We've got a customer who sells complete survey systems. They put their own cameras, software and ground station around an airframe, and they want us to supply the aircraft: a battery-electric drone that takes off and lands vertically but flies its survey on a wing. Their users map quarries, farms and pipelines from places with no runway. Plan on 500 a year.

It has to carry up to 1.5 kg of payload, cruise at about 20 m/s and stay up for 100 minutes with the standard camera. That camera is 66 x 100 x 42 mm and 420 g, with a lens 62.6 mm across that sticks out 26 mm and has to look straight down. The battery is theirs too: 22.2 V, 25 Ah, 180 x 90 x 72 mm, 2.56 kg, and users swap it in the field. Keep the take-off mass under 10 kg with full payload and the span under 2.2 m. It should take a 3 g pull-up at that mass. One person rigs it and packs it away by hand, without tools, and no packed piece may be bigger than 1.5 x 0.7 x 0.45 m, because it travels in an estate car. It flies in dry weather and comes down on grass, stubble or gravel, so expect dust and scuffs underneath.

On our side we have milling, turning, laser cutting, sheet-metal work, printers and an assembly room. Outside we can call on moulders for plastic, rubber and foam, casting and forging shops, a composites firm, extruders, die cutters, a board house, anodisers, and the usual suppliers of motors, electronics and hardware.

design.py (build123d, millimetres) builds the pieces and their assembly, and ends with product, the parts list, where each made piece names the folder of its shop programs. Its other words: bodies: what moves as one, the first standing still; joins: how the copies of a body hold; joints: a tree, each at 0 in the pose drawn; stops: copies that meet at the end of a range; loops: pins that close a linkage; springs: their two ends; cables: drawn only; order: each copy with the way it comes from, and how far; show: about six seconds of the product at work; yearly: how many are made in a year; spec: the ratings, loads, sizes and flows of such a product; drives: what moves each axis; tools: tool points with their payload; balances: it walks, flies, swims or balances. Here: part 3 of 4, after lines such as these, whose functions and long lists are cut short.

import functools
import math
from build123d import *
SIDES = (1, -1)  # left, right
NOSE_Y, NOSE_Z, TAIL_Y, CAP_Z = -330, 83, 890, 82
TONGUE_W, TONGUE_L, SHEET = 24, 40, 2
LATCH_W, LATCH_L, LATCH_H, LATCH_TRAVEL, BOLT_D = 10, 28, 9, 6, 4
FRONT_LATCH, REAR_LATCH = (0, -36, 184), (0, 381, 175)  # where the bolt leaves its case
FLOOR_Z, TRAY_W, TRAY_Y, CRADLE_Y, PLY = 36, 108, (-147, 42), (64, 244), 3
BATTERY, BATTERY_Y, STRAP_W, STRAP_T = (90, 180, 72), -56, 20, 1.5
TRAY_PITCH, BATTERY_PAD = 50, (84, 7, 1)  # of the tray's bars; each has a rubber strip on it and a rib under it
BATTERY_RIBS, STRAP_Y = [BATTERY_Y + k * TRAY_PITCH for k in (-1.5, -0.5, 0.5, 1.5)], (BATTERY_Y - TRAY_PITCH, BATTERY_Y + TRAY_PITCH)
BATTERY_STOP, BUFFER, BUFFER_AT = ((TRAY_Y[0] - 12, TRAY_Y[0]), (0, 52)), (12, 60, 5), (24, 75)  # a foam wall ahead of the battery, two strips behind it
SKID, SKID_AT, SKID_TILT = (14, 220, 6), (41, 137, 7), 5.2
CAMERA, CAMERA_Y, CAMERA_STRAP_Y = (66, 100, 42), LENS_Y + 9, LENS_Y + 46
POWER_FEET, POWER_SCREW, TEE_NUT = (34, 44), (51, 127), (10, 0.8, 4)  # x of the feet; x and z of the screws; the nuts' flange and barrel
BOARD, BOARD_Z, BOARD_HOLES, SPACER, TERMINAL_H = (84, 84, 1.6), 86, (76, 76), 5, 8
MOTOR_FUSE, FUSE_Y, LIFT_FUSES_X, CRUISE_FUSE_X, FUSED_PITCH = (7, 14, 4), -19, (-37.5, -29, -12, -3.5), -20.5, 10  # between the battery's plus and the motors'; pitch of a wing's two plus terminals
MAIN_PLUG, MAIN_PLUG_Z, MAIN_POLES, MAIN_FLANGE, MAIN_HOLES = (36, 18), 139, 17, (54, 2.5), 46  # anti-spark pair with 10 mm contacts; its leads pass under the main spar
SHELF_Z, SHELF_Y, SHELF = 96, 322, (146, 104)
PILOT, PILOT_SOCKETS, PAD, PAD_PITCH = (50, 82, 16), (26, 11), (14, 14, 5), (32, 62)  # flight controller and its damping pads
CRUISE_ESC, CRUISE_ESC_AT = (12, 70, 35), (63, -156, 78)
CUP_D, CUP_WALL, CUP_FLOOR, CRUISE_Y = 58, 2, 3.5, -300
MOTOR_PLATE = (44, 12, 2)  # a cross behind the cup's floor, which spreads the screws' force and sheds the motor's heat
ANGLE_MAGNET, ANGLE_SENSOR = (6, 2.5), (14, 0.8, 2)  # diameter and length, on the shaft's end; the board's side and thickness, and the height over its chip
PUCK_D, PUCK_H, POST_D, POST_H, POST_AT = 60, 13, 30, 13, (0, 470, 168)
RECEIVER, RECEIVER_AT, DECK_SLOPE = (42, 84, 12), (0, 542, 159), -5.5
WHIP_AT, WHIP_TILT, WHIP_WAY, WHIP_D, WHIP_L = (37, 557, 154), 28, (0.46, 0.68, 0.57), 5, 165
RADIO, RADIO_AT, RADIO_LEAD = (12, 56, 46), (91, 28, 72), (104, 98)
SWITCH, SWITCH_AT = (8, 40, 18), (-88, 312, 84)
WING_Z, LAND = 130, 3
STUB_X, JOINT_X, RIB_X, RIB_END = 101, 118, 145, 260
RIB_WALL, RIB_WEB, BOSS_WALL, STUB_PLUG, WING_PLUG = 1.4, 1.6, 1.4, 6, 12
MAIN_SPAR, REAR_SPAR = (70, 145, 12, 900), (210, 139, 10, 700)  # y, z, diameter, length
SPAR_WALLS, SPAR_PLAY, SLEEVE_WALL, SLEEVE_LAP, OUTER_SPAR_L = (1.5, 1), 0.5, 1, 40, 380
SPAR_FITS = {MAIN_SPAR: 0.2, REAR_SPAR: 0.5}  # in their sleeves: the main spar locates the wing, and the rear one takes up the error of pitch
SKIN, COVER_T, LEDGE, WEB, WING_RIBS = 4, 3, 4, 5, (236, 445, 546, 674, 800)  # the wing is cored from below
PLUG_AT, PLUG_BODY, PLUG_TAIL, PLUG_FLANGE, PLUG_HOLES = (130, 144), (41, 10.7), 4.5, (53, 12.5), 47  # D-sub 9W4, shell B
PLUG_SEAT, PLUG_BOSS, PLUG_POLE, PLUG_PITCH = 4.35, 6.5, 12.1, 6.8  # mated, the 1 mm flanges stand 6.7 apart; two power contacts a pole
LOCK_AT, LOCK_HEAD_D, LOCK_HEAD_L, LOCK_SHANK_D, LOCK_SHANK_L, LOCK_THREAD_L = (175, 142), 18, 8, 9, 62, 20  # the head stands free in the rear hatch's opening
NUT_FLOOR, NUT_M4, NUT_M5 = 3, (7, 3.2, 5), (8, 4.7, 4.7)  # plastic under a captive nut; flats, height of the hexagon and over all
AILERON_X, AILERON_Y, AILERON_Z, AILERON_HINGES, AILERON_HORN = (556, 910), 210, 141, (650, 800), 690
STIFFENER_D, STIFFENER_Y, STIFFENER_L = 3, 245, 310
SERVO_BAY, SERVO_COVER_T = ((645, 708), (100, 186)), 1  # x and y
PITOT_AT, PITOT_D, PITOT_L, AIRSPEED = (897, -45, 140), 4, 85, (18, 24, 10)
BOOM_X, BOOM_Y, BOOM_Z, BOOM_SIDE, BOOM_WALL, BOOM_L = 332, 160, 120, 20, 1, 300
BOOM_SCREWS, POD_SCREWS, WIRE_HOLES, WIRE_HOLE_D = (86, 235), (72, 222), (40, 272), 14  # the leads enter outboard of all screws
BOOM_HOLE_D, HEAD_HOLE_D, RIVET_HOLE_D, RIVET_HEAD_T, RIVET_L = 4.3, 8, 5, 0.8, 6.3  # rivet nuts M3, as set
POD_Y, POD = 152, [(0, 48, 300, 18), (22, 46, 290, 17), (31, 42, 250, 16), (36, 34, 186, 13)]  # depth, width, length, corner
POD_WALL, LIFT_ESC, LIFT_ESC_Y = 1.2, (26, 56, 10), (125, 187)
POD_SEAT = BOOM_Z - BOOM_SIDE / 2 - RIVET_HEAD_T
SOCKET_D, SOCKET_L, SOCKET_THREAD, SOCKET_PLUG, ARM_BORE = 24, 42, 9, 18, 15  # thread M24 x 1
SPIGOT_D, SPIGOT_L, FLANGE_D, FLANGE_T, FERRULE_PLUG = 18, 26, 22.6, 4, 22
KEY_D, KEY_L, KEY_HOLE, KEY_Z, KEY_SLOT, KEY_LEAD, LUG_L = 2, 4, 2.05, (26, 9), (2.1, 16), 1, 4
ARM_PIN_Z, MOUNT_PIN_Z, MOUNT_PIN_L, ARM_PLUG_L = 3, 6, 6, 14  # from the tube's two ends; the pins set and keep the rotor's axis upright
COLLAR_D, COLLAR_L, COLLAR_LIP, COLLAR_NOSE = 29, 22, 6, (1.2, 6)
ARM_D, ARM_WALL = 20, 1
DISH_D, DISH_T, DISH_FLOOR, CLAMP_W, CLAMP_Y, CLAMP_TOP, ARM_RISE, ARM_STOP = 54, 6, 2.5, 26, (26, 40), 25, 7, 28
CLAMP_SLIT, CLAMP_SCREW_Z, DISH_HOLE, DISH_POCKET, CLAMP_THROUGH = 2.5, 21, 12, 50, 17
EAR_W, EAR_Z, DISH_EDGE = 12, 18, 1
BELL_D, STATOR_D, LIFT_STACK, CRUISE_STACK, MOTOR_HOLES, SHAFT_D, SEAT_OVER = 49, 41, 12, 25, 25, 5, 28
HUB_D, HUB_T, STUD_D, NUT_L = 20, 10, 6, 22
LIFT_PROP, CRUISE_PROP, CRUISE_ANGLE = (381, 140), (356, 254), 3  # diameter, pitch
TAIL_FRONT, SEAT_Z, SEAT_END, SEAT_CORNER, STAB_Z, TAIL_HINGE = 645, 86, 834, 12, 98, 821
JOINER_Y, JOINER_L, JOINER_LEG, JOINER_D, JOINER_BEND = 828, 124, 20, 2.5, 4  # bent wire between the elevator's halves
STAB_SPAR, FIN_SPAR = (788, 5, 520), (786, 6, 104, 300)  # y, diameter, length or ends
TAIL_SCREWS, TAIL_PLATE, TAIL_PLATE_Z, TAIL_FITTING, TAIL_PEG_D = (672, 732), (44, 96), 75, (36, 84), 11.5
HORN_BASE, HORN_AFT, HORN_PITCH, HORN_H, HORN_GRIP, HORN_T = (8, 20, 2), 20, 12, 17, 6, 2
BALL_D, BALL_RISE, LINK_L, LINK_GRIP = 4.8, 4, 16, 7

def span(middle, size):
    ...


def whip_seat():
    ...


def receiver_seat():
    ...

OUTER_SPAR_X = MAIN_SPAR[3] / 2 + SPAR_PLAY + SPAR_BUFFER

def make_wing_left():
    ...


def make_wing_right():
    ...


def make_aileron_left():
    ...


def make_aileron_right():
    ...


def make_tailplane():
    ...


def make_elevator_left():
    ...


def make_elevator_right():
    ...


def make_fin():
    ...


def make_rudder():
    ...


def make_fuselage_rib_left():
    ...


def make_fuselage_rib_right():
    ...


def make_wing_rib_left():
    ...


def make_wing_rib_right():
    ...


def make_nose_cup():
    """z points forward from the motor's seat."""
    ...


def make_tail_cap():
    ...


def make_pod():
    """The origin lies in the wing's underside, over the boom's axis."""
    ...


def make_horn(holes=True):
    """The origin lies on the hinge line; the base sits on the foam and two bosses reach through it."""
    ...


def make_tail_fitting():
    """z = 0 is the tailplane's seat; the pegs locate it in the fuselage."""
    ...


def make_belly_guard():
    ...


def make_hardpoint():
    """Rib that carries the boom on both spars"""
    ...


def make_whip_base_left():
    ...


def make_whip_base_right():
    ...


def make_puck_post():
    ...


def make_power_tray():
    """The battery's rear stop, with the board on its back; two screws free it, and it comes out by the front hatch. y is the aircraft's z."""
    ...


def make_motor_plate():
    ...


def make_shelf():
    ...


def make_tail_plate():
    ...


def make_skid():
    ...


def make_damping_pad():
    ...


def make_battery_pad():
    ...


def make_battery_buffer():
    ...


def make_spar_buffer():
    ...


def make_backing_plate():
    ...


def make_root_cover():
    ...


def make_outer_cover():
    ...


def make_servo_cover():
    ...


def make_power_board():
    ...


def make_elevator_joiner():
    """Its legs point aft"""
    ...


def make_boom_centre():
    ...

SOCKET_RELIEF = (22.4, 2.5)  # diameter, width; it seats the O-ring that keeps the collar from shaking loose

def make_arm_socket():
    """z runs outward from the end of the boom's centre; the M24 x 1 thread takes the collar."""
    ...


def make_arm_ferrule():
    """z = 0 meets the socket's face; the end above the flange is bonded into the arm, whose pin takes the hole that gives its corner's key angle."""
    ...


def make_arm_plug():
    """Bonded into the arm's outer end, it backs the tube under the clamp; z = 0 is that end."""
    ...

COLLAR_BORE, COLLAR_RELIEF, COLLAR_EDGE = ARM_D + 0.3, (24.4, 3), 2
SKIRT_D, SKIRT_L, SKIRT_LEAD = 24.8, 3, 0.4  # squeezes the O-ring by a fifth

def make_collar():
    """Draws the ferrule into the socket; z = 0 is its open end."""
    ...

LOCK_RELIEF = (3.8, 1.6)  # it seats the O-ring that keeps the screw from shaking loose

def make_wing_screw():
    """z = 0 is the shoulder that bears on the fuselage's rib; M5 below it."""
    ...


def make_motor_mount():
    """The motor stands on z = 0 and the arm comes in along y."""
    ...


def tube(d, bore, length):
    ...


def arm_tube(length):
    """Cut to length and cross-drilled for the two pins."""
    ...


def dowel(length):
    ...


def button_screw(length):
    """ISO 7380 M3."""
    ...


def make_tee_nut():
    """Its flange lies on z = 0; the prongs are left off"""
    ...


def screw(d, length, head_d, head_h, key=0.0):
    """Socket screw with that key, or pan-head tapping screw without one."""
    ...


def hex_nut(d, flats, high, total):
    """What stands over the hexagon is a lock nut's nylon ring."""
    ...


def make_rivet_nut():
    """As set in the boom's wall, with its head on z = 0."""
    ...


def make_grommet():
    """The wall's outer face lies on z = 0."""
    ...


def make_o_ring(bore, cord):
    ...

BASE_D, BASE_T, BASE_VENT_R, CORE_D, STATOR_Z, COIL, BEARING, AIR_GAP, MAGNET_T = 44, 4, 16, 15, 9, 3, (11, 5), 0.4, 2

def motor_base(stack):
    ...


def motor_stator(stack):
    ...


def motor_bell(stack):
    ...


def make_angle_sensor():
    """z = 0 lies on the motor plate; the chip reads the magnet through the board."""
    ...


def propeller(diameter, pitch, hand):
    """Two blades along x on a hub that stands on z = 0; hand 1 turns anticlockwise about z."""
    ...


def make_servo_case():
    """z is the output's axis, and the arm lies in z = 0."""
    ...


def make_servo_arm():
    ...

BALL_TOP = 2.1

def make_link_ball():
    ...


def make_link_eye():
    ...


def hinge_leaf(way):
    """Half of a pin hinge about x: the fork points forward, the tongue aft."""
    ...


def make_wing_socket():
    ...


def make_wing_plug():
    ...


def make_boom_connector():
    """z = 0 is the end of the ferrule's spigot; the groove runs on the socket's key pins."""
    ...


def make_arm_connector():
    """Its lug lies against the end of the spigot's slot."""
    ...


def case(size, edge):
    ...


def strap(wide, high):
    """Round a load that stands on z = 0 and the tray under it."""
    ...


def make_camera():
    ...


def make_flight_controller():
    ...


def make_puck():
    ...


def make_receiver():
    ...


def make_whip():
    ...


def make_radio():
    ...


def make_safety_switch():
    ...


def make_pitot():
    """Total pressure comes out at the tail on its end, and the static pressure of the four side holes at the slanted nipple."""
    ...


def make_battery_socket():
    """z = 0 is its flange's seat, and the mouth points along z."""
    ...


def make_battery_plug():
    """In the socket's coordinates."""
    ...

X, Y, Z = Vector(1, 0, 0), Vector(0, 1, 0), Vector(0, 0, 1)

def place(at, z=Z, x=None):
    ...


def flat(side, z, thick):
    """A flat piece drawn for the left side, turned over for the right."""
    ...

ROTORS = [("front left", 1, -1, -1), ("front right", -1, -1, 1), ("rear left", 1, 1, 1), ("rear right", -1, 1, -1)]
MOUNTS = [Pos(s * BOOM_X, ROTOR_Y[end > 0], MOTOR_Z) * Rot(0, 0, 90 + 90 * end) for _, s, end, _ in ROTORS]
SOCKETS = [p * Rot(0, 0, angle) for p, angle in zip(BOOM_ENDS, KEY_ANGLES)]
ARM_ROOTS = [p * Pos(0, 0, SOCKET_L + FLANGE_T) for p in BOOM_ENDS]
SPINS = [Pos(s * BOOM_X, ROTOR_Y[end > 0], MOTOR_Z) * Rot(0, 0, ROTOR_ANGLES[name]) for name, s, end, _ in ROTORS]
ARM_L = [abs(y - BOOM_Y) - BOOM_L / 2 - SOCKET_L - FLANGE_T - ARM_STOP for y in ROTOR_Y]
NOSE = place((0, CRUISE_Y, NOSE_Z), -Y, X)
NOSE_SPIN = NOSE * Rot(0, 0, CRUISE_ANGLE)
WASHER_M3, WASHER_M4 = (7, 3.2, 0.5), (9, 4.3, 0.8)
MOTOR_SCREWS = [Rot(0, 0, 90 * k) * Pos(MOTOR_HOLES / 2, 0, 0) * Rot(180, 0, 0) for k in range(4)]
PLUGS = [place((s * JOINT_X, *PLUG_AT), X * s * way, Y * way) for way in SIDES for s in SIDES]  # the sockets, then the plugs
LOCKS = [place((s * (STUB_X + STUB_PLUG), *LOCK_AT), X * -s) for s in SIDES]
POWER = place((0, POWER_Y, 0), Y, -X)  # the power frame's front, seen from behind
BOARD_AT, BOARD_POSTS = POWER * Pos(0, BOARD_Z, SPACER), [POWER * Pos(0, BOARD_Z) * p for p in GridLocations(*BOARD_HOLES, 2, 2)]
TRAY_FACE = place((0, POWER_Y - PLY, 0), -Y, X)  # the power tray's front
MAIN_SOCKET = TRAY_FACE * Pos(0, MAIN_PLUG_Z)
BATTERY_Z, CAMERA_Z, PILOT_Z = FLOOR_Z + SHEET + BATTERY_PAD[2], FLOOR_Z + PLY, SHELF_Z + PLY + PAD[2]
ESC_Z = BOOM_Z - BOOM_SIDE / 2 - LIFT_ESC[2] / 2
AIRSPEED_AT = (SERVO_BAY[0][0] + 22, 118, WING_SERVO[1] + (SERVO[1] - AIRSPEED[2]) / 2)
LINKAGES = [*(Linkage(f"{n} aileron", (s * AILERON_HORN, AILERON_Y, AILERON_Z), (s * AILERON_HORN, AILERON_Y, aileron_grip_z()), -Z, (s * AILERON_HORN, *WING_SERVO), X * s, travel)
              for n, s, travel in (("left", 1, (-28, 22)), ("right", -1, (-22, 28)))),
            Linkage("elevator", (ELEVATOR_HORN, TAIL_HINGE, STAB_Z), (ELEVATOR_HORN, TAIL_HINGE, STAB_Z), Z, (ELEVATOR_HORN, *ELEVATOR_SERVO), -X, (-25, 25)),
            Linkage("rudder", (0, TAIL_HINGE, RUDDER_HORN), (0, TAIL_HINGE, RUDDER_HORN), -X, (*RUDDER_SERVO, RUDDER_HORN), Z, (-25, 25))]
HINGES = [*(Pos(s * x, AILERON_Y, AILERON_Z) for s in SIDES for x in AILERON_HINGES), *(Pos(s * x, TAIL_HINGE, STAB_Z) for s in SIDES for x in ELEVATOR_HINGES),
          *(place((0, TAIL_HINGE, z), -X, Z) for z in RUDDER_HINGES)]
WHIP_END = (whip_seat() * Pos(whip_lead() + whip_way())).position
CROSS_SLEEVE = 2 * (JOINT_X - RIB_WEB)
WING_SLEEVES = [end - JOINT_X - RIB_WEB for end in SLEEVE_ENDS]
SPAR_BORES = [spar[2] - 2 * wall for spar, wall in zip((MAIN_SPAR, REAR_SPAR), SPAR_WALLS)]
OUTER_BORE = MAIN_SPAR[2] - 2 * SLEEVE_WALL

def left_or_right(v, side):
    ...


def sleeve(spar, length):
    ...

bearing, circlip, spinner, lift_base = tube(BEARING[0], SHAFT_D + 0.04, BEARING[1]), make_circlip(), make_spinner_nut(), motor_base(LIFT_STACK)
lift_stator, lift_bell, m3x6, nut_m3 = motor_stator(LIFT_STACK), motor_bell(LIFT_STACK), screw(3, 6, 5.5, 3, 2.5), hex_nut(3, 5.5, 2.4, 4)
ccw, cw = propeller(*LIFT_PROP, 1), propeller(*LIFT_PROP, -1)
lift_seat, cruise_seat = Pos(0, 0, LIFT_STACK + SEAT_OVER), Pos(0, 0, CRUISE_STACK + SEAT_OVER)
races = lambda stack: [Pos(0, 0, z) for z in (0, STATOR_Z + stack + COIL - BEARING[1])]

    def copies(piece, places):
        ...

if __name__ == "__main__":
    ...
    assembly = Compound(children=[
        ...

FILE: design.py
        *copies(make_tee_nut(), [POWER * Pos(s * POWER_SCREW[0], POWER_SCREW[1], PLY) for s in SIDES]),  # Frame nut
        POWER * Pos(0, 0, -PLY) * make_power_tray(),  # Power tray-1
        *copies(button_screw(8), [TRAY_FACE * Pos(s * POWER_SCREW[0], POWER_SCREW[1]) for s in SIDES]),  # Tray screw
        Pos(0, SHELF_Y, SHELF_Z) * make_shelf(),  # Controller shelf-1
        Pos(0, sum(TAIL_SCREWS) / 2, TAIL_PLATE_Z) * make_tail_plate(),  # Tail plate-1
        Location() * make_belly_guard(),  # Belly guard-1
        *copies(make_skid(), [Pos(left_or_right(SKID_AT, s)) * Rot(0, -s * SKID_TILT, 0) * Pos(0, 0, -SKID[2]) for s in SIDES]),  # Landing pad
        place((0, TAIL_Y, CAP_Z), Y) * make_tail_cap(),  # Tail cap-1
        Location() * make_fuselage_rib_left(),  # Fuselage rib left-1
        Location() * make_fuselage_rib_right(),  # Fuselage rib right-1
        place((-CROSS_SLEEVE / 2, *MAIN_SPAR[:2]), X) * sleeve(MAIN_SPAR, CROSS_SLEEVE),  # Main cross sleeve-1
        place((-CROSS_SLEEVE / 2, *REAR_SPAR[:2]), X) * sleeve(REAR_SPAR, CROSS_SLEEVE),  # Rear cross sleeve-1
        place((-MAIN_SPAR[3] / 2, *MAIN_SPAR[:2]), X) * tube(MAIN_SPAR[2], SPAR_BORES[0], MAIN_SPAR[3]),  # Main spar-1
        place((-REAR_SPAR[3] / 2, *REAR_SPAR[:2]), X) * tube(REAR_SPAR[2], SPAR_BORES[1], REAR_SPAR[3]),  # Rear spar-1
        *copies(make_wing_socket(), PLUGS[:2]),  # Wing socket
        *copies(screw(2.2, 6.5, 4.2, 1.8), [p * Pos(x, 0, 1 - PLUG_SEAT) for p in PLUGS for x in span(0, PLUG_HOLES)]),  # Plug screw
        *copies(make_wing_screw(), LOCKS),  # Wing screw
        *copies(make_o_ring(3.5, 1.2), [p * Pos(0, 0, -LOCK_RELIEF[1] / 2) for p in LOCKS]),  # Screw friction ring

        Pos(0, BATTERY_Y, BATTERY_Z + BATTERY[2] / 2) * case(BATTERY, 3),  # Battery-1
        *copies(make_battery_pad(), [Pos(0, y, FLOOR_Z + SHEET) for y in BATTERY_RIBS]),  # Battery pad
        *copies(make_battery_buffer(), [TRAY_FACE * Pos(s * BUFFER_AT[0], BUFFER_AT[1]) for s in SIDES]),  # Battery buffer
        *copies(strap(BATTERY[0], (SHEET + BATTERY_PAD[2], BATTERY[2])), [Pos(0, y, BATTERY_Z) for y in STRAP_Y]),  # Battery strap
        Pos(0, CAMERA_Y, CAMERA_Z) * make_camera(),  # Camera-1
        Pos(0, CAMERA_STRAP_Y, CAMERA_Z) * strap(CAMERA[0], (PLY, CAMERA[2])),  # Camera strap-1
        BOARD_AT * make_power_board(),  # Power board-1
        *copies(case(MOTOR_FUSE, 0.5), [BOARD_AT * Pos(x, FUSE_Y, BOARD[2] + MOTOR_FUSE[2] / 2) for x in LIFT_FUSES_X]),  # Lift fuse
        BOARD_AT * Pos(CRUISE_FUSE_X, FUSE_Y, BOARD[2] + MOTOR_FUSE[2] / 2) * case(MOTOR_FUSE, 0.5),  # Cruise fuse-1
        *copies(tube(6, 3.2, SPACER), BOARD_POSTS),  # Board spacer
        *copies(button_screw(16), [p * place((0, 0, -PLY), -Z) for p in BOARD_POSTS]),  # Board screw
        *copies(nut_m3, [*(p * Pos(0, 0, SPACER + BOARD[2]) for p in BOARD_POSTS), *(MAIN_SOCKET * place((x, 0, -PLY), -Z, Y) for x in span(0, MAIN_HOLES))]),  # Board nut
        MAIN_SOCKET * make_battery_socket(),  # Battery socket-1
        *copies(button_screw(12), [MAIN_SOCKET * Pos(x, 0, MAIN_FLANGE[1]) for x in span(0, MAIN_HOLES)]),  # Socket screw
        MAIN_SOCKET * make_battery_plug(),  # Battery plug-1
        *copies(make_damping_pad(), [Pos(x, y, SHELF_Z + PLY) for x in span(0, PAD_PITCH[0]) for y in span(SHELF_Y, PAD_PITCH[1])]),  # Damping pad
        Pos(0, SHELF_Y, PILOT_Z) * make_flight_controller(),  # Flight controller-1
        Pos(POST_AT) * make_puck_post(),  # Puck post-1
        Pos(POST_AT) * Pos(0, 0, POST_H) * make_puck(),  # Satellite receiver-1
        receiver_seat() * make_receiver(),  # Radio receiver-1
        whip_seat() * make_whip_base_left(),  # Whip base left-1
        Pos(left_or_right(WHIP_AT, -1)) * Rot(DECK_SLOPE, -WHIP_TILT, 0) * make_whip_base_right(),  # Whip base right-1
        *copies(make_whip(), [place(left_or_right(WHIP_END, s), left_or_right(WHIP_WAY, s)) for s in SIDES]),  # Whip aerial
        Pos(RADIO_AT) * make_radio(),  # Telemetry radio-1
        Pos(SWITCH_AT) * make_safety_switch(),  # Safety switch-1

        NOSE * make_nose_cup(),  # Nose cup-1
        Pos(CRUISE_ESC_AT) * case(CRUISE_ESC, 2),  # Cruise controller-1
        NOSE * motor_base(CRUISE_STACK),  # Cruise motor base-1
        NOSE * motor_stator(CRUISE_STACK),  # Cruise motor stator-1
        NOSE * Pos(0, 0, -CUP_FLOOR - MOTOR_PLATE[2]) * make_motor_plate(),  # Motor plate-1
        NOSE * Pos(0, 0, -CUP_FLOOR - MOTOR_PLATE[2]) * Rot(180, 0, 0) * make_angle_sensor(),  # Angle sensor-1
        *copies(tube(*WASHER_M3), [NOSE * p * Pos(0, 0, CUP_FLOOR + MOTOR_PLATE[2]) for p in MOTOR_SCREWS]),  # Nose washer
        *copies(screw(3, 10, 5.5, 3, 2.5), [NOSE * p * Pos(0, 0, CUP_FLOOR + MOTOR_PLATE[2] + WASHER_M3[2]) for p in MOTOR_SCREWS]),  # Nose screw
        *copies(bearing, [NOSE * p for p in races(CRUISE_STACK)]),  # Cruise motor bearing
        NOSE_SPIN * motor_bell(CRUISE_STACK),  # Cruise motor bell-1
        NOSE_SPIN * Pos(0, 0, -0.85) * circlip,  # Cruise motor circlip-1
        NOSE_SPIN * Pos(0, 0, -2.5 - ANGLE_MAGNET[1]) * tube(ANGLE_MAGNET[0], 0, ANGLE_MAGNET[1]),  # Angle magnet-1
        NOSE_SPIN * cruise_seat * propeller(*CRUISE_PROP, 1),  # Cruise propeller-1

        Location() * make_wing_left(),  # Wing left-1
        Location() * make_wing_right(),  # Wing right-1
        Location() * make_wing_rib_left(),  # Wing rib left-1
        Location() * make_wing_rib_right(),  # Wing rib right-1
        *copies(hex_nut(5, *NUT_M5), [place((s * (JOINT_X + NUT_FLOOR), *LOCK_AT), X * s, Y) for s in SIDES]),  # Wing nut
        *copies(make_wing_plug(), PLUGS[2:]),  # Wing plug
        *copies(sleeve(MAIN_SPAR, WING_SLEEVES[0]), [place((s * (JOINT_X + RIB_WEB), *MAIN_SPAR[:2]), X * s) for s in SIDES]),  # Main wing sleeve
        *copies(sleeve(REAR_SPAR, WING_SLEEVES[1]), [place((s * (JOINT_X + RIB_WEB), *REAR_SPAR[:2]), X * s) for s in SIDES]),  # Rear wing sleeve
        *copies(make_hardpoint(), [Pos(s * BOOM_X, 0, 0) for s in SIDES]),  # Hardpoint
        *copies(make_root_cover(), [flat(s, WING_Z, COVER_T) for s in SIDES]),  # Root cover
        *copies(make_outer_cover(), [flat(s, WING_Z, COVER_T) for s in SIDES]),  # Outer cover
        *copies(tube(MAIN_SPAR[2], OUTER_BORE, OUTER_SPAR_L), [place((s * OUTER_SPAR_X, *MAIN_SPAR[:2]), X * s) for s in SIDES]),  # Outer spar
        *copies(make_spar_buffer(), [place((s * OUTER_SPAR_X, *MAIN_SPAR[:2]), X * -s) for s in SIDES]),  # Spar buffer
        *copies(make_servo_cover(), [flat(s, WING_Z, SERVO_COVER_T) for s in SIDES]),  # Servo cover
        Location() * make_aileron_left(),  # Aileron left-1
        Location() * make_aileron_right(),  # Aileron right-1
        *copies(tube(STIFFENER_D, 0, STIFFENER_L), [place((s * (sum(AILERON_X) - STIFFENER_L) / 2, STIFFENER_Y, WING_Z + STIFFENER_D / 2), X * s) for s in SIDES]),  # Aileron stiffener
        place(PITOT_AT, Y, X) * make_pitot(),  # Pitot tube-1
        Pos(AIRSPEED_AT) * case(AIRSPEED, 1),  # Airspeed sensor-1

        *copies(make_boom_centre(), [Pos(s * BOOM_X, BOOM_Y, BOOM_Z) for s in SIDES]),  # Boom centre
        *copies(screw(4, 10, 7, 4, 3), [place((s * BOOM_X, y, WING_Z - BOOM_WALL), -Z) for s in SIDES for y in BOOM_SCREWS]),  # Boom screw
        *copies(hex_nut(4, *NUT_M4), [Pos(s * BOOM_X, y, WING_Z + NUT_FLOOR) for s in SIDES for y in BOOM_SCREWS]),  # Boom nut
        *copies(make_rivet_nut(), [place((s * BOOM_X, y, BOOM_Z - BOOM_SIDE / 2), -Z) for s in SIDES for y in POD_SCREWS]),  # Rivet nut
        *copies(make_grommet(), [place((s * BOOM_X, y, BOOM_Z - BOOM_SIDE / 2), -Z) for s in SIDES for y in WIRE_HOLES]),  # Grommet
        *copies(case(LIFT_ESC, 2), [Pos(s * BOOM_X, LIFT_ESC_Y[end > 0], ESC_Z) for _, s, end, _ in ROTORS]),  # Lift controller
        *copies(make_pod(), [Pos(s * BOOM_X, POD_Y, WING_Z) for s in SIDES]),  # Pod
        *copies(screw(3, 10, 5.5, 3, 2.5), [place((s * BOOM_X, y, POD_SEAT - SHEET), -Z) for s in SIDES for y in POD_SCREWS]),  # Pod screw
        *copies(make_arm_socket(), SOCKETS),  # Arm socket
        *copies(dowel(KEY_L), [p * place((0, SOCKET_D / 2, z), -Y) for p in SOCKETS for z in KEY_Z]),  # Key pin
        *copies(make_arm_ferrule(), [p * Pos(0, 0, SOCKET_L) for p in SOCKETS]),  # Arm ferrule
        *copies(make_collar(), [p * Pos(0, 0, SOCKET_L - SOCKET_THREAD - SKIRT_L) for p in SOCKETS]),  # Collar
        *copies(make_o_ring(22, 1.5), [p * Pos(0, 0, SOCKET_L - SOCKET_THREAD - SOCKET_RELIEF[1] / 2) for p in SOCKETS]),  # Collar friction ring
        *copies(make_boom_connector(), [p * Pos(0, 0, SOCKET_L - SPIGOT_L) for p in SOCKETS]),  # Boom connector
        *copies(make_arm_connector(), [p * Pos(0, 0, SOCKET_L - SPIGOT_L) for p in SOCKETS]),  # Arm connector
        *copies(arm_tube(ARM_L[0]), ARM_ROOTS[:2]),  # Front arm
        *copies(arm_tube(ARM_L[1]), ARM_ROOTS[2:]),  # Rear arm
        *copies(dowel(KEY_L), [p * place((ARM_D / 2, 0, ARM_PIN_Z), -X) for p in ARM_ROOTS]),  # Arm pin
        *copies(make_arm_plug(), [p * place((0, ARM_STOP, ARM_RISE), Y, X) for p in MOUNTS]),  # Arm plug
        *copies(make_motor_mount(), MOUNTS),  # Motor mount
        *copies(dowel(MOUNT_PIN_L), [p * place((CLAMP_W / 2, ARM_STOP + MOUNT_PIN_Z, ARM_RISE), -X) for p in MOUNTS]),  # Mount pin
        *copies(screw(3, 12, 5.5, 3, 2.5), [p * place((EAR_W / 2, sum(CLAMP_Y) / 2, CLAMP_SCREW_Z), X) for p in MOUNTS]),  # Clamp screw
        *copies(lift_base, MOUNTS),  # Lift motor base
        *copies(lift_stator, MOUNTS),  # Lift motor stator
        *copies(bearing, [m * p for m in MOUNTS for p in races(LIFT_STACK)]),  # Lift motor bearing
        *copies(lift_bell, SPINS),  # Lift motor bell
        *copies(circlip, [p * Pos(0, 0, -0.85) for p in SPINS]),  # Lift motor circlip
        *copies(m3x6, [m * p * Pos(0, 0, DISH_FLOOR) for m in MOUNTS for p in MOTOR_SCREWS]),  # Motor screw
        *copies(ccw, [p * lift_seat for p, r in zip(SPINS, ROTORS) if r[3] > 0]),  # Propeller anticlockwise
        *copies(cw, [p * lift_seat for p, r in zip(SPINS, ROTORS) if r[3] < 0]),  # Propeller clockwise
        *copies(spinner, [*(p * lift_seat * Pos(0, 0, HUB_T) for p, r in zip(SPINS, ROTORS) if r[3] > 0), NOSE_SPIN * cruise_seat * Pos(0, 0, HUB_T)]),  # Black spinner nut
        *copies(spinner, [p * lift_seat * Pos(0, 0, HUB_T) for p, r in zip(SPINS, ROTORS) if r[3] < 0]),  # Silver spinner nut

        Location() * make_tailplane(),  # Tailplane-1
        Location() * make_fin(),  # Fin-1
        Location() * make_rudder(),  # Rudder-1
        Location() * make_elevator_left(),  # Elevator left-1
        Location() * make_elevator_right(),  # Elevator right-1
        Pos(0, JOINER_Y, STAB_Z) * make_elevator_joiner(),  # Elevator joiner-1
        place((-STAB_SPAR[2] / 2, STAB_SPAR[0], STAB_Z), X) * tube(STAB_SPAR[1], STAB_SPAR[1] - 2, STAB_SPAR[2]),  # Tailplane spar-1
        Pos(0, FIN_SPAR[0], FIN_SPAR[2]) * tube(FIN_SPAR[1], 0, FIN_SPAR[3] - FIN_SPAR[2]),  # Fin spar-1
        Pos(0, sum(TAIL_SCREWS) / 2, SEAT_Z) * make_tail_fitting(),  # Tail fitting-1
        *copies(hex_nut(4, *NUT_M4), [Pos(0, y, TAIL_PLATE_Z + PLY + SHEET) for y in TAIL_SCREWS]),  # Tail nut
        *copies(tube(*WASHER_M4), [place((0, y, TAIL_PLATE_Z), -Z) for y in TAIL_SCREWS]),  # Tail washer
        *copies(screw(4, 12, 7, 4, 3), [place((0, y, TAIL_PLATE_Z - WASHER_M4[2]), -Z) for y in TAIL_SCREWS]),  # Tail screw

        *copies(hinge_leaf(-1), HINGES),  # Hinge fork
        *copies(hinge_leaf(1), HINGES),  # Hinge tongue
        *copies(make_servo_case(), [place(k.servo, k.axis, Y) for k in LINKAGES]),  # Servo case
        *copies(make_servo_arm(), [place(k.servo, k.axis, k.out) for k in LINKAGES]),  # Servo output
        *copies(make_horn(), [k.horn for k in LINKAGES]),  # Horn
        *copies(make_backing_plate(), [k.horn * Pos(0, HORN_AFT, -HORN_GRIP / 2 - SHEET) for k in LINKAGES]),  # Backing plate
        *copies(screw(2.2, 6.5, 4.2, 1.8), [k.horn * place((0, y, -HORN_GRIP / 2 - SHEET), -Z) for k in LINKAGES for y in span(HORN_AFT, HORN_PITCH)]),  # Horn screw
        *copies(make_link_ball(), [p for k in LINKAGES for p in k.at_balls()]),  # Link ball
        *copies(make_link_eye(), [place(b, k.axis, k.way * s) for k in LINKAGES for b, s in zip(k.balls, SIDES)]),  # Link eye
        *copies(screw(2, 10, 3.8, 2, 1.5), [p for k in LINKAGES for p in k.at_balls(BALL_TOP)]),  # Link screw
        *copies(hex_nut(2, 4, 1.6, 2.2), [p * Rot(180, 0, 0) for k in LINKAGES for p in k.at_balls(-BALL_RISE - HORN_T / 2)]),  # Link nut
        *copies(Part() + Cylinder(1, LINKAGES[0].rod, align=(Align.CENTER, Align.CENTER, Align.MAX)), [place(k.balls[0] + k.way * (LINK_L - LINK_GRIP), -k.way) for k in LINKAGES[:3]]),  # Pushrod
        *copies(Part() + Cylinder(1, LINKAGES[3].rod, align=(Align.CENTER, Align.CENTER, Align.MAX)), [place(k.balls[0] + k.way * (LINK_L - LINK_GRIP), -k.way) for k in LINKAGES[3:]]),  # Rudder pushrod
    ])


# ---- Product

def n(piece, *numbers):
    return [f"{piece}-{k}" for k in numbers or (1,)]


def made(name, material, finish, **more):
    return {name: {"folder": name.lower().replace(" ", "_"), "material": material, "finish": finish, **more}}


def bought(name, sold_as, material, finish, grams, **more):
    return {name: {"bought": sold_as, "material": material, "finish": finish, "grams": grams, **more}}


def standard(name, size, finish="blackened steel"):
    return {name: {"bought": size, "finish": finish}}


def thread(male, d, pitch, a, b):
    return {"male": male, "d": d, "pitch": pitch, "from": list(a), "to": list(b)}


def carbon(name, d, bore, length, more=""):
    kind = f"tube {d} x {bore:g}" if bore else f"rod {d}"
    return bought(name, f"carbon fibre {kind} x {length:g}{more}", "carbon fibre", "black", round(0.00155 * math.pi / 4 * (d * d - bore * bore) * length, 1))


def motor(name, sold_as, stack, grams):
    holes = [thread(False, 3, 0.5, (x, y, 0), (x, y, BASE_T)) for r in span(0, MOTOR_HOLES) for x, y in ((r, 0), (0, r))]
    seat = stack + SEAT_OVER
    return {**bought(f"{name} motor base", sold_as, "aluminium 7075", "black anodised", grams[0], threads=holes),
            **bought(f"{name} motor stator", sold_as, "copper on silicon steel", "copper", grams[1]),
            **bought(f"{name} motor bearing", sold_as, "bearing steel", "steel", 2),
            **bought(f"{name} motor bell", sold_as, "aluminium, steel and magnets", "black anodised", grams[2], threads=[thread(True, STUD_D, 1, (0, 0, seat + HUB_T + 12), (0, 0, seat + HUB_T - 2))]),
            **bought(f"{name} motor circlip", sold_as, "spring steel", "blackened steel", 0.2)}


WHITE, GREY, BLACK, ORANGE, ANODISED = "#e9e9ec plastic", "#55565a plastic", "black plastic", "#f08a1c plastic", "black anodised"
ALUMINIUM = "aluminium 6061-T6"
SERVO_UNIT = "digital micro servo 23 x 12 x 27, metal gears, 6 V, 0.36 N m, 1.2 A stalled"
LATCH_UNIT, HINGE_UNIT, LINK_UNIT = "sprung hatch latch 28 x 10, bolt 4", "nylon pin hinge 3 x 30", "ball link M2, ball 4.8"
NUT_THREAD = [thread(False, STUD_D, 1, (0, 0, 0), (0, 0, 14))]

PIECES = {}

for entry in [
    *(made(p, "foam", WHITE) for p in ("Fuselage left", "Fuselage right", "Front hatch", "Rear hatch", "Wing left", "Wing right", "Aileron left", "Aileron right",
                                       "Tailplane", "Fin", "Rudder", "Elevator left", "Elevator right", "Root cover", "Outer cover")),
    *(made(p, "foam", BLACK) for p in ("Landing pad", "Damping pad", "Battery buffer", "Spar buffer")),
    *(made(p, "ASA", GREY) for p in ("Fuselage rib left", "Fuselage rib right", "Wing rib left", "Wing rib right")),
    *(made(p, "PC-ABS", BLACK) for p in ("Tail cap", "Pod", "Tail fitting")),
    *(made(p, "ABS", BLACK) for p in ("Hatch tongue", "Catch plate", "Hatch rim", "Sill strip", "Backing plate")),
    *(made(p, "PC", BLACK) for p in ("Side plate", "Battery tray")),
    *(made(p, "plywood", "birch") for p in ("Camera cradle", "Controller shelf", "Tail plate", "Power frame", "Power tray")),
    *(made(p, "PETG", ORANGE) for p in ("Whip base left", "Whip base right")),
    *(made(p, "PA6-GF30", BLACK) for p in ("Horn", "Hardpoint", "Nose cup")),
    made("Servo cover", "ABS", WHITE), made("Belly guard", "PVC", WHITE), made("Puck post", "PETG", BLACK), made("Motor plate", "aluminium 5052-H32", "aluminium"),
    made("Battery pad", "rubber", "black rubber"), made("Elevator joiner", "stainless steel 304", "stainless steel"),
    made("Power board", "FR4", "green"), made("Boom centre", "aluminium 6063-T6", ANODISED),
    made("Arm socket", ALUMINIUM, ANODISED, threads=[thread(True, SOCKET_D, 1, (0, 0, SOCKET_L), (0, 0, SOCKET_L - SOCKET_THREAD))]),
    made("Collar", ALUMINIUM, ANODISED, threads=[thread(False, SOCKET_D, 1, (0, 0, SKIRT_L), (0, 0, COLLAR_L - COLLAR_LIP - COLLAR_RELIEF[1]))]),
    made("Wing screw", ALUMINIUM, ANODISED, threads=[thread(True, 5, 0.8, (0, 0, -LOCK_THREAD_L), (0, 0, -LOCK_RELIEF[1]))]),
    made("Arm ferrule", ALUMINIUM, ANODISED), made("Motor mount", ALUMINIUM, ANODISED), made("Arm plug", ALUMINIUM, ANODISED),
    carbon("Main spar", MAIN_SPAR[2], SPAR_BORES[0], MAIN_SPAR[3]), carbon("Rear spar", REAR_SPAR[2], SPAR_BORES[1], REAR_SPAR[3]),
    carbon("Outer spar", MAIN_SPAR[2], OUTER_BORE, OUTER_SPAR_L),
    *(carbon(f"{p} {where} sleeve", spar[2] + 2 * SLEEVE_WALL, spar[2] + SPAR_FITS[spar], length)
      for p, spar, in_wing in zip(("Main", "Rear"), (MAIN_SPAR, REAR_SPAR), WING_SLEEVES) for where, length in (("cross", CROSS_SLEEVE), ("wing", in_wing))),
    *(carbon(p, ARM_D, ARM_D - 2 * ARM_WALL, length, ", cross-drilled at both ends") for p, length in zip(("Front arm", "Rear arm"), ARM_L)),
    carbon("Aileron stiffener", STIFFENER_D, 0, STIFFENER_L),
    carbon("Tailplane spar", STAB_SPAR[1], STAB_SPAR[1] - 2, STAB_SPAR[2]), carbon("Fin spar", FIN_SPAR[1], 0, FIN_SPAR[3] - FIN_SPAR[2]),
    motor("Lift", "brushless outrunner motor 4112, 440 KV, 6S, 38 A, two ball bearings, shaft thread handed to its way of turning", LIFT_STACK, (20, 78, 56)),
    motor("Cruise", "brushless outrunner motor 4125, 430 KV, 6S, 60 A, two ball bearings", CRUISE_STACK, (24, 175, 105)),
    bought("Propeller anticlockwise", "propeller 15 x 5.5 in, anticlockwise", "glass-filled nylon", "#8b8b88 plastic", 40),
    bought("Propeller clockwise", "propeller 15 x 5.5 in, clockwise", "glass-filled nylon", "#8b8b88 plastic", 40),
    bought("Cruise propeller", "propeller 14 x 10 in", "carbon-filled nylon", BLACK, 34),
    bought("Black spinner nut", "spinner nut M6", "aluminium", ANODISED, 5, threads=NUT_THREAD),
    bought("Silver spinner nut", "spinner nut M6, left-hand", "aluminium", "aluminium", 5, threads=NUT_THREAD),
    bought("Lift controller", "brushless speed controller 40 A, 6S, with CAN bus", "circuit board in sleeve", BLACK, 30),
    bought("Cruise controller", "brushless speed controller 80 A, 6S, with angle sensor input and propeller parking", "circuit board with heat sink", BLACK, 70),
    bought("Angle sensor", "magnetic angle sensor on a board 14 x 14, 5 V", "circuit board", "green", 1),
    bought("Angle magnet", "round magnet 6 x 2.5, magnetised across", "neodymium magnet", "nickel", 0.5),
    bought("Lift fuse", "surface-mount fuse 60 A, 60 V DC", "ceramic and copper", "white plastic", 1.2),
    bought("Cruise fuse", "surface-mount fuse 100 A, 60 V DC", "ceramic and copper", "white plastic", 1.2),
    bought("Battery", "lithium polymer battery 6S 22.2 V 25 Ah with protection and thermistor", "lithium polymer", "#2b3a55 plastic", 2560),
    bought("Battery strap", "hook-and-loop strap 20 x 400", "fabric", "black fabric", 8), bought("Camera strap", "hook-and-loop strap 20 x 250", "fabric", "black fabric", 5),
    bought("Battery socket", "two-pole panel socket with flange, 10 mm contacts, 180 A, 300 A for a minute", "nylon and copper", BLACK, 26),
    bought("Battery plug", "two-pole anti-spark plug, 10 mm contacts, 180 A, 300 A for a minute", "nylon and copper", BLACK, 25),
    bought("Frame nut", "tee nut M3 for 3 mm plywood, flange 10", "zinc steel", "zinc steel", 0.6, threads=[thread(False, 3, 0.5, (0, 0, 0.2 - PLY), (0, 0, TEE_NUT[1]))]),
    bought("Wing socket", "D-sub 9W4 socket, 4 x 40 A and 5 signal contacts", "steel, nylon and brass", "zinc steel", 15),
    bought("Wing plug", "D-sub 9W4 plug, 4 x 40 A and 5 signal contacts", "steel, nylon and brass", "zinc steel", 15),
    bought("Boom connector", "round three-pole plug with keyway, 3.5 mm sprung bullet contacts, 40 A", "nylon and brass", BLACK, 4.5),
    bought("Arm connector", "round three-pole socket with key, 3.5 mm bullet contacts, 40 A", "nylon and brass", BLACK, 4),
    bought("Grommet", "rubber grommet for a 14 mm hole, 14 x 11, 1 mm panel", "rubber", "black rubber", 0.7, flexible=True),
    bought("Rivet nut", "blind rivet nut M3, flat head, sheet 0.5-2, steel", "zinc steel", "zinc steel", 0.9, set=True, threads=[thread(False, 3, 0.5, (0, 0, 3.7 - RIVET_L), (0, 0, -RIVET_L))]),
    bought("Camera", "mirrorless mapping camera 24 MP with 20 mm lens", "magnesium and glass", BLACK, 420),
    bought("Flight controller", "flight controller with gyroscopes, accelerometers and barometer, 5 V 2 W", "circuit board in case", BLACK, 45),
    bought("Satellite receiver", "GNSS receiver with compass, 5 V", "circuit board in case", "#2c2d30 plastic", 33),
    bought("Radio receiver", "radio control receiver with two aerial leads, 5 V", "circuit board in case", BLACK, 36),
    bought("Whip aerial", "whip aerial 165 mm with coaxial lead", "rubber and copper", BLACK, 6),
    bought("Telemetry radio", "telemetry radio 900 MHz 1 W with stub aerial, 5 V", "aluminium case", BLACK, 55),
    bought("Safety switch", "arming switch with buzzer, 5 V", "ABS", BLACK, 8),
    bought("Pitot tube", "pitot-static tube 4 x 85", "stainless steel", "stainless steel", 6),
    bought("Airspeed sensor", "digital differential pressure sensor with CAN bus, two hose ports, 5 to 12 V", "circuit board in case", BLACK, 5),
    bought("Servo case", SERVO_UNIT, "glass-filled nylon", BLACK, 17), bought("Servo output", SERVO_UNIT, "steel and nylon", BLACK, 2),
    bought("Latch case", LATCH_UNIT, "nylon", BLACK, 2.5), bought("Latch bolt", LATCH_UNIT, "brass", "black", 2.5), bought("Latch spring", LATCH_UNIT, "spring steel", "steel", 0.1),
    bought("Hinge fork", HINGE_UNIT, "nylon", "white plastic", 0.15), bought("Hinge tongue", HINGE_UNIT, "nylon", "white plastic", 0.15),
    bought("Link ball", LINK_UNIT, "brass", "nickel", 0.4),
    bought("Link eye", LINK_UNIT, "nylon", BLACK, 0.3, threads=[thread(False, 2, 0.4, (LINK_L, 0, 0), (LINK_L - LINK_GRIP - 2, 0, 0))]),
    bought("Board spacer", "spacer sleeve 3.2 x 6 x 5", "nylon", "white plastic", 0.12),
    standard("Pushrod", f"ROD M2x{LINKAGES[0].rod}", "stainless steel"), standard("Rudder pushrod", f"ROD M2x{LINKAGES[3].rod}", "stainless steel"),
    standard("Link screw", "ISO4762 M2x10"), standard("Link nut", "ISO10511 M2", "zinc steel"), standard("Horn screw", "TAPPING 2.2x6.5"), standard("Plug screw", "TAPPING 2.2x6.5"),
    # These four go into tapped metal and are bought with a locking patch, which their names can't say
    standard("Motor screw", "ISO4762 M3x6"), standard("Nose screw", "ISO4762 M3x10"), standard("Clamp screw", "ISO4762 M3x12"), standard("Pod screw", "ISO4762 M3x10"),
    standard("Boom screw", "ISO4762 M4x10"), standard("Tail screw", "ISO4762 M4x12"), standard("Board screw", "ISO7380 M3x16"),
    standard("Socket screw", "ISO7380 M3x12"), standard("Tray screw", "ISO7380 M3x8"),
    standard("Key pin", "ISO2338 2x4"), standard("Arm pin", "ISO2338 2x4"), standard("Mount pin", "ISO2338 2x6"),
    standard("Board nut", "ISO10511 M3", "zinc steel"), standard("Boom nut", "ISO10511 M4", "zinc steel"), standard("Tail nut", "ISO10511 M4", "zinc steel"),
    standard("Wing nut", "ISO4032 M5", "zinc steel"), standard("Nose washer", "ISO7089 M3", "zinc steel"), standard("Tail washer", "ISO7089 M4", "zinc steel"),
    standard("Screw friction ring", "ORING 3.5x1.2", "black rubber"), standard("Collar friction ring", "ORING 22x1.5", "black rubber"),
]:
    PIECES.update(entry)

LEFT, RIGHT = HALVES = ["Fuselage left-1", "Fuselage right-1"]
HANDS = ("left", "right")
PROPS = [("Propeller clockwise-1", "Silver spinner nut-1"), ("Propeller anticlockwise-1", "Black spinner nut-1"),
         ("Propeller anticlockwise-2", "Black spinner nut-2"), ("Propeller clockwise-2", "Silver spinner nut-2")]
ARMS = [*n("Front arm", 1, 2), *n("Rear arm", 1, 2)]
RODS = [*n("Pushrod", 1, 2, 3), "Rudder pushrod-1"]
# for each linkage: the foam that holds the servo, the foam with the horn, and the hinges of each piece that swings
SURFACES = [("Wing left-1", "Aileron left-1", {"Aileron left-1": (1, 2)}, "Aileron stiffener-1"), ("Wing right-1", "Aileron right-1", {"Aileron right-1": (3, 4)}, "Aileron stiffener-2"),
            ("Tailplane-1", "Elevator right-1", {"Elevator left-1": (5, 6), "Elevator right-1": (7, 8)}, "Elevator joiner-1"), ("Fin-1", "Rudder-1", {"Rudder-1": (9, 10)}, None)]
BODIES, JOINS, JOINTS, LOOPS, DRIVES = {"airframe": [LEFT]}, [], [], [], []


def join(how, one, *others):
    JOINS.extend([one, other, how] for other in others)


def put(copies, way=None, travel=None, **more):
    return {"put": [copies] if isinstance(copies, str) else copies, **({"from": list(way), "travel": travel} if way else {}), **more}


def group(name, *steps):
    return {"group": name, "steps": list(steps)}


def hinge(name, on, moves, at, axis, **more):
    JOINTS.append({"name": name, "type": "hinge", "on": on, "moves": moves, "at": list(at), "axis": list(axis), **more})


for k, ((name, side, end, hand), mount, spin) in enumerate(zip(ROTORS, MOUNTS, PROPS), 1):
    BODIES[f"{name} rotor"] = [f"Lift motor bell-{k}", f"Lift motor circlip-{k}", *spin]
    hinge(f"{name} rotor", "airframe", f"{name} rotor", mount.position, Z * hand)
    DRIVES.append({"joint": f"{name} rotor", "by": [f"Lift motor stator-{k}", f"Lift motor bell-{k}"], "rated": 0.5, "peak": 0.8, "speed": 45000, "brake": False})
    join("glue", f"Boom centre-{1 + (side < 0)}", f"Arm socket-{k}")
    join("glue", f"Boom centre-{1 + (side < 0)}", f"Lift controller-{k}")  # double-sided tape, so that it can be changed
    join("glue", f"Arm socket-{k}", f"Boom connector-{k}", *n("Key pin", 2 * k - 1, 2 * k))
    join("glue", f"Arm ferrule-{k}", ARMS[k - 1], f"Arm connector-{k}", f"Arm pin-{k}")
    join("glue", f"Arm plug-{k}", ARMS[k - 1])
    join("glue", f"Motor mount-{k}", f"Mount pin-{k}")
    join("clamp", f"Motor mount-{k}", ARMS[k - 1])
BODIES["cruise propeller"] = ["Cruise motor bell-1", "Cruise motor circlip-1", "Angle magnet-1", "Cruise propeller-1", "Black spinner nut-3"]
hinge("cruise propeller", "airframe", "cruise propeller", NOSE.position, -Y)  # it is longer than the nose is high, so it is parked level on the ground
DRIVES.append({"joint": "cruise propeller", "by": ["Cruise motor stator-1", "Cruise motor bell-1"], "rated": 0.8, "peak": 1.3, "speed": 45000, "brake": False})


def servo_angle(link, angle):
    """Where the servo stands when its surface is at that angle."""
    turn = lambda point, about, degrees: about + (point - about).rotate(Axis((0, 0, 0), link.axis), degrees)
    target, length = turn(link.balls[1], link.hinge, angle), (link.balls[1] - link.balls[0]).length
    return min(range(-70, 71), key=lambda a: abs((turn(link.balls[0], link.servo, a) - target).length - length))


for k, (link, (fixed, horned, swinging, stiffener)) in enumerate(zip(LINKAGES, SURFACES), 1):
    pins = [h for hinges in swinging.values() for h in hinges]
    BODIES[f"{link.name} servo"] = [f"Servo output-{k}", *(f"{p}-{2 * k - 1}" for p in ("Link ball", "Link screw", "Link nut"))]
    BODIES[f"{link.name} pushrod"] = [RODS[k - 1], *n("Link eye", 2 * k - 1, 2 * k)]
    BODIES[link.name] = [*swinging, *filter(None, [stiffener]), *n("Hinge tongue", *pins), f"Horn-{k}", f"Backing plate-{k}", *n("Horn screw", 2 * k - 1, 2 * k),
                         *(f"{p}-{2 * k}" for p in ("Link ball", "Link screw", "Link nut"))]
    hinge(f"{link.name} servo", "airframe", f"{link.name} servo", link.servo, link.axis, range=[servo_angle(link, a) for a in link.travel])
    hinge(f"{link.name} pushrod", f"{link.name} servo", f"{link.name} pushrod", link.balls[0], link.axis)  # a ball, whose tilt the linkage doesn't use
    hinge(link.name, "airframe", link.name, link.hinge, link.axis, range=list(link.travel))
    LOOPS.append({"between": [f"{link.name} pushrod", link.name], "at": list(link.balls[1]), "axis": list(link.axis), "type": "ball"})
    DRIVES.append({"joint": f"{link.name} servo", "by": [f"Servo case-{k}", f"Servo output-{k}"], "rated": 0.12, "peak": 0.36, "speed": 400, "brake": False})
    join("glue", fixed, f"Servo case-{k}", *n("Hinge fork", *pins))
    join("glue", horned, f"Horn-{k}")
    join("glue", RODS[k - 1], *n("Link eye", 2 * k - 1, 2 * k))  # a drop on each thread, once the surface is trimmed
    for piece, hinges in swinging.items():
        join("glue", piece, *n("Hinge tongue", *hinges), *filter(None, [stiffener]))

for k, (name, at, way) in enumerate((("front", FRONT_LATCH, Y), ("rear", REAR_LATCH, -Y)), 1):
    BODIES[f"{name} bolt"] = [f"Latch bolt-{k}"]
    JOINTS.append({"name": f"{name} bolt", "type": "slide", "on": "airframe", "moves": f"{name} bolt", "at": list(at), "axis": list(way), "range": [0, LATCH_TRAVEL]})

join("glue", LEFT, RIGHT, "Latch case-1", "Catch plate-2")
join("glue", LEFT, "Cruise controller-1", "Telemetry radio-1")
join("glue", RIGHT, "Safety switch-1")
for k, (half, hand) in enumerate(zip(HALVES, HANDS), 1):
    join("glue", half, f"Side plate-{k}", f"Sill strip-{k}", f"Fuselage rib {hand}-1", f"Whip base {hand}-1", "Battery tray-1", "Camera cradle-1", "Controller shelf-1", "Tail plate-1",
         "Hatch rim-1", "Belly guard-1", "Tail cap-1", "Nose cup-1", "Puck post-1", "Radio receiver-1")
    join("glue", f"Side plate-{k}", "Power frame-1", "Battery tray-1", "Camera cradle-1", "Main cross sleeve-1", "Rear cross sleeve-1")
    join("glue", f"Fuselage rib {hand}-1", "Main cross sleeve-1", "Rear cross sleeve-1")
    join("glue", f"Whip base {hand}-1", f"Whip aerial-{k}")
    join("glue", "Belly guard-1", f"Landing pad-{k}")
    join("glue", f"Wing {hand}-1", f"Wing rib {hand}-1", *(f"{p}-{k}" for p in ("Main wing sleeve", "Rear wing sleeve", "Outer spar", "Hardpoint", "Root cover", "Outer cover", "Servo cover")))
    join("glue", f"Main wing sleeve-{k}", f"Outer spar-{k}", f"Spar buffer-{k}")
    join("glue", f"Wing rib {hand}-1", f"Main wing sleeve-{k}", f"Rear wing sleeve-{k}", f"Wing nut-{k}")
    join("glue", f"Hardpoint-{k}", f"Main wing sleeve-{k}", f"Rear wing sleeve-{k}")
    join("stake", f"Rivet nut-{2 * k - 1}", f"Boom centre-{k}")
    join("stake", f"Rivet nut-{2 * k}", f"Boom centre-{k}")
join("glue", "Wing left-1", "Pitot tube-1", "Airspeed sensor-1")
join("glue", "Front hatch-1", "Hatch tongue-1", "Catch plate-1")
join("glue", "Rear hatch-1", "Hatch tongue-2", "Latch case-2")
# Each hatch is also held down, by its tongue in front and its latch behind
join("rests", "Front hatch-1", *n("Sill strip", 1, 2))
join("rests", "Rear hatch-1", "Hatch rim-1")
join("glue", "Controller shelf-1", *n("Damping pad", 1, 2, 3, 4))
join("glue", "Flight controller-1", *n("Damping pad", 1, 2, 3, 4))
join("glue", "Puck post-1", "Satellite receiver-1")
join("glue", "Power frame-1", "Battery tray-1", *n("Frame nut", 1, 2))
join("glue", "Power tray-1", *n("Battery buffer", 1, 2))
join("glue", "Power board-1", *n("Lift fuse", 1, 2, 3, 4), "Cruise fuse-1")  # soldered by the board house
join("glue", "Motor plate-1", "Angle sensor-1")
join("glue", "Cruise motor bell-1", "Angle magnet-1")
join("press", "Battery socket-1", "Battery plug-1")  # pushed in by hand, and held by its spring contacts
join("glue", "Battery tray-1", *n("Battery pad", 1, 2, 3, 4))
# The straps carry their load by running through slots in the tray and the cradle, and close with hook and loop; the glue only keeps them there when open
join("tie", "Battery-1", *n("Battery strap", 1, 2))
join("glue", "Battery tray-1", *n("Battery strap", 1, 2))
join("tie", "Camera strap-1", "Camera-1")
join("glue", "Tailplane-1", "Fin-1", "Fin spar-1", "Tailplane spar-1", "Tail fitting-1")
join("glue", "Fin-1", "Fin spar-1")
join("glue", "Tail fitting-1", *n("Tail nut", 1, 2))


def motor_parts(name, k):
    return [*(f"{name} motor {p}-{k}" for p in ("base", "stator", "bell", "circlip")), *n(f"{name} motor bearing", 2 * k - 1, 2 * k)]


def surface_steps(k):
    """Hinges a control surface on and links it to its servo."""
    link, (_, horned, swinging, stiffener) = LINKAGES[k - 1], SURFACES[k - 1]
    slots = (Z, Z, -Z, -X)[k - 1]
    steps = [put(horned), put(f"Horn-{k}", link.out, 30), put(f"Backing plate-{k}", -link.out, 20), put(n("Horn screw", 2 * k - 1, 2 * k), -link.out, 20)]
    steps += [put(stiffener, -Z, 30)] if stiffener else []
    steps += [put(piece, Z, 30) for piece in swinging if piece != horned]
    steps += [put([f"Hinge fork-{h}", f"Hinge tongue-{h}"], slots, 30) for hinges in swinging.values() for h in hinges]
    ends = (2 * k - 1, 2 * k)
    rod_steps = [put(RODS[k - 1]), *(put([f"Link eye-{e}", f"Link ball-{e}"], link.way * -s, 20) for e, s in zip(ends, SIDES))]
    return [group(link.name, *steps), put(f"@{link.name}", Y, 90), group(f"{link.name} link", *rod_steps), put(f"@{link.name} link", link.axis, 12),
            put(n("Link screw", *ends), link.axis, 14), put(n("Link nut", *ends), -link.axis, 1.5)]


def servo_step(k, way):
    return put([f"Servo case-{k}", f"Servo output-{k}"], way, 50)


def socket_group(k):
    key = (SOCKETS[k - 1] * Pos(Y)).position - SOCKETS[k - 1].position
    out = Y * ROTORS[k - 1][2]
    return group(f"{ROTORS[k - 1][0]} socket", put(f"Arm socket-{k}"), put(n("Key pin", 2 * k - 1, 2 * k), key, 15), put(f"Collar friction ring-{k}", out, 50), put(f"Boom connector-{k}", out, 50))


def wing_steps(k):
    hand, out = HANDS[k - 1], X * SIDES[k - 1]
    ends, pair = (k, k + 2), (2 * k - 1, 2 * k)
    return [group(f"{hand} spars", put(f"Hardpoint-{k}"), put(n("Boom nut", *pair), out, 20), put(f"Main wing sleeve-{k}", -out, 400), put(f"Rear wing sleeve-{k}", -out, 260),
                  put(f"Spar buffer-{k}", out, 60), put(f"Outer spar-{k}", out, 60)),
            group(f"{hand} wing rib", put(f"Wing rib {hand}-1"), put(f"Wing nut-{k}", out, 40), put(f"Wing plug-{k}", -out, 40), put(n("Plug screw", 2 * k + 3, 2 * k + 4), -out, 20)),
            *map(socket_group, ends),
            group(f"{hand} boom", put(f"Boom centre-{k}"), put(n("Rivet nut", *pair), -Z, 20), put(n("Grommet", *pair), -Z, 20),
                  put(f"@front {hand} socket", -Y, 50), put(f"@rear {hand} socket", Y, 50), put(n("Lift controller", *ends), -Z, 30)),
            group(f"{hand} wing", put(f"Wing {hand}-1"), put(f"@{hand} spars", -Z, 60), put(f"@{hand} wing rib", -out, 50), servo_step(k, -Z),
                  *([put("Airspeed sensor-1", -Z, 30), put("Pitot tube-1", -Z, 30)] if k == 1 else []),
                  *(put(f"{p}-{k}", -Z, 30) for p in ("Root cover", "Outer cover", "Servo cover")), *surface_steps(k),
                  put(f"@{hand} boom", -Z, 50), put(n("Boom screw", *pair), -Z, 40), put(f"Pod-{k}", -Z, 50), put(n("Pod screw", *pair), -Z, 40)),
            group(f"{hand} lock", put(f"Wing screw-{k}"), put(f"Screw friction ring-{k}", out, 25)),
            put(f"@{hand} wing", out, 450), put(f"@{hand} lock", path=[list(out * -60), [0, -22, 0], list(out * -22), [0, 0, 80]])]


def arm_steps(k):
    name, _, end, _ = ROTORS[k - 1]
    across = (MOUNTS[k - 1] * Pos(X)).position - MOUNTS[k - 1].position
    return [group(f"{name} arm", put(ARMS[k - 1]), put(f"Arm ferrule-{k}", Y * -end, 40), put(f"Arm pin-{k}", across, 15), put(f"Arm connector-{k}", Y * -end, 30), put(f"Collar-{k}", Y * end, 200),
                  put(f"Arm plug-{k}", Y * end, 30), put(f"Motor mount-{k}", Y * end, 30), put(f"Mount pin-{k}", across, 15),
                  put(f"Clamp screw-{k}", across, 35), put(motor_parts("Lift", k), Z, 70), put(n("Motor screw", *range(4 * k - 3, 4 * k + 1)), -Z, 20)),
            put(f"@{name} arm", Y * end, 50)]


def hatch_step(name, y, z):
    return put(f"@{name} hatch", turn={"at": [0, y, z], "axis": [1, 0, 0], "angle": 12}, path=[[0, 24, 5], [0, 0, 120]])


def latch_parts(k):
    return [f"Latch {p}-{k}" for p in ("case", "bolt", "spring")]


ORDER = [
    put(LEFT), put("Side plate-1", -X, 90), put("Cruise controller-1", -X, 90),
    group("floor", put("Power frame-1"), put(n("Frame nut", 1, 2), Y, 15), put("Battery tray-1", -Y, 20), put(n("Battery pad", 1, 2, 3, 4), Z, 20)),
    group("avionics", put("Controller shelf-1"), put(n("Damping pad", 1, 2, 3, 4), Z, 20), put("Flight controller-1", Z, 30)),
    put("@floor", -X, 160), put("@avionics", -X, 160), put(["Camera cradle-1", "Tail plate-1"], -X, 160),
    group("nose", put("Nose cup-1"), put(motor_parts("Cruise", 1), -Y, 90), put("Angle magnet-1", Y, 20), put("Motor plate-1", Y, 20), put(n("Nose washer", 1, 2, 3, 4), Y, 20), put(n("Nose screw", 1, 2, 3, 4), Y, 20), put("Angle sensor-1", Y, 20)),
    put("@nose", -Y, 60),
    group("right half", put(RIGHT), put("Side plate-2", X, 90)), put("@right half", -X, 120),
    put(["Main cross sleeve-1", "Rear cross sleeve-1"], X, 260),
    *(step for k, (hand, s) in enumerate(zip(HANDS, SIDES), 1) for step in (
        group(f"{hand} fuselage rib", put(f"Fuselage rib {hand}-1"), put(f"Wing socket-{k}", X * s, 30), put(n("Plug screw", 2 * k - 1, 2 * k), X * s, 20)),
        put(f"@{hand} fuselage rib", X * s, 40),
        group(f"{hand} whip", put(f"Whip base {hand}-1"), put(f"Whip aerial-{k}", left_or_right(WHIP_WAY, s), 30)), put(f"@{hand} whip", Z, 40))),
    group("power", put("Power tray-1"), put(n("Board screw", 1, 2, 3, 4), -Y, 25), put(n("Board spacer", 1, 2, 3, 4), Y, 20), group("board", put("Power board-1"), put([*n("Lift fuse", 1, 2, 3, 4), "Cruise fuse-1"], Y, 20)), put("@board", Y, 20), put(n("Board nut", 1, 2, 3, 4), Y, 15),
          put("Battery socket-1", -Y, 30), put(n("Socket screw", 1, 2), -Y, 25), put(n("Board nut", 5, 6), Y, 15), put(n("Battery buffer", 1, 2), -Y, 20)),
    put("@power", path=[[0, 0, 4], [0, -150, 0], [0, 0, 170]]), put(n("Tray screw", 1, 2), -Y, 120),
    put("Tail cap-1", Y, 30), put("Belly guard-1", -Z, 30), put(n("Landing pad", 1, 2), -Z, 20),
    put(["Hatch rim-1", *n("Sill strip", 1, 2)], Z, 90),
    put(["Puck post-1", "Radio receiver-1"], Z, 40), put("Satellite receiver-1", Z, 30), put("Telemetry radio-1", X, 40), put("Safety switch-1", -X, 30),
    group("fin", put("Fin-1"), put("Fin spar-1", -Z, 220), servo_step(4, -X), *surface_steps(4)),
    group("tail fitting", put("Tail fitting-1"), put(n("Tail nut", 1, 2), Z, 20)),
    group("tail", put("Tailplane-1"), put("Tailplane spar-1", -Z, 30), put("@tail fitting", -Z, 30), servo_step(3, -Z), *surface_steps(3), put("@fin", Z, 60)),
    put("@tail", Z, 80), put(n("Tail washer", 1, 2), -Z, 80), put(n("Tail screw", 1, 2), -Z, 80),
    put("Camera-1", path=[[0, 0, 30], [0, -34, 0], [0, 0, 170]]), put("Camera strap-1", in_place="tied"),
    put(["Main spar-1", "Rear spar-1"], X, 700), *wing_steps(1), *wing_steps(2), *(step for k in (1, 2, 3, 4) for step in arm_steps(k)),
    put("Battery-1", path=[[0, 0, 15], [0, -90, 0], [0, 0, 170]]), put(n("Battery strap", 1, 2), in_place="tied"), put("Battery plug-1", path=[[0, -100, 0], [0, 0, 90]]),
    group("front hatch", put("Front hatch-1"), put("Hatch tongue-1", -Z, 30), put("Catch plate-1", Z, 20)), hatch_step("front", -262, 138),
    group("rear hatch", put("Rear hatch-1"), put("Hatch tongue-2", -Z, 20), put(latch_parts(2), Z, 20)), hatch_step("rear", 86, 166),
    put("Catch plate-2", Z, 30), put(latch_parts(1), Z, 30),  # bonded with the hatches shut, which lines them up
    *(put(p, Z, 40) for pair in PROPS for p in pair), put("Cruise propeller-1", -Y, 40), put("Black spinner nut-3", -Y, 30),
]


def cable(d, finish, points, side=1):
    points = [Vector(left_or_right(tuple(p), side)) for p in points]
    runs = [(b - a).normalized() for a, b in zip(points, points[1:])]
    ways = [runs[0], *(a + b for a, b in zip(runs, runs[1:])), runs[-1]]
    return {"d": d, "finish": finish, "through": [["airframe", [round(v, 1) for v in p], [round(v, 2) for v in w.normalized()]] for p, w in zip(points, ways)]}


def on_board(at, up=TERMINAL_H):
    return tuple((BOARD_AT * Pos(*at, BOARD[2] + up)).position)


def from_pilot(row, way):
    """A lead that rises from a socket of the flight controller and arches forward (-1) or aft (1)."""
    x, y, z = PILOT_SOCKETS[0] / 2, SHELF_Y + (row - 2.5) * PILOT_SOCKETS[1], PILOT_Z + PILOT[2] - 4
    return [(x, y, z), (x, y, z + 6), (x + 1, y + 4 * way, z + 15 + row), (x + 3 + row, y + 15 * way, z + 20 + row)]
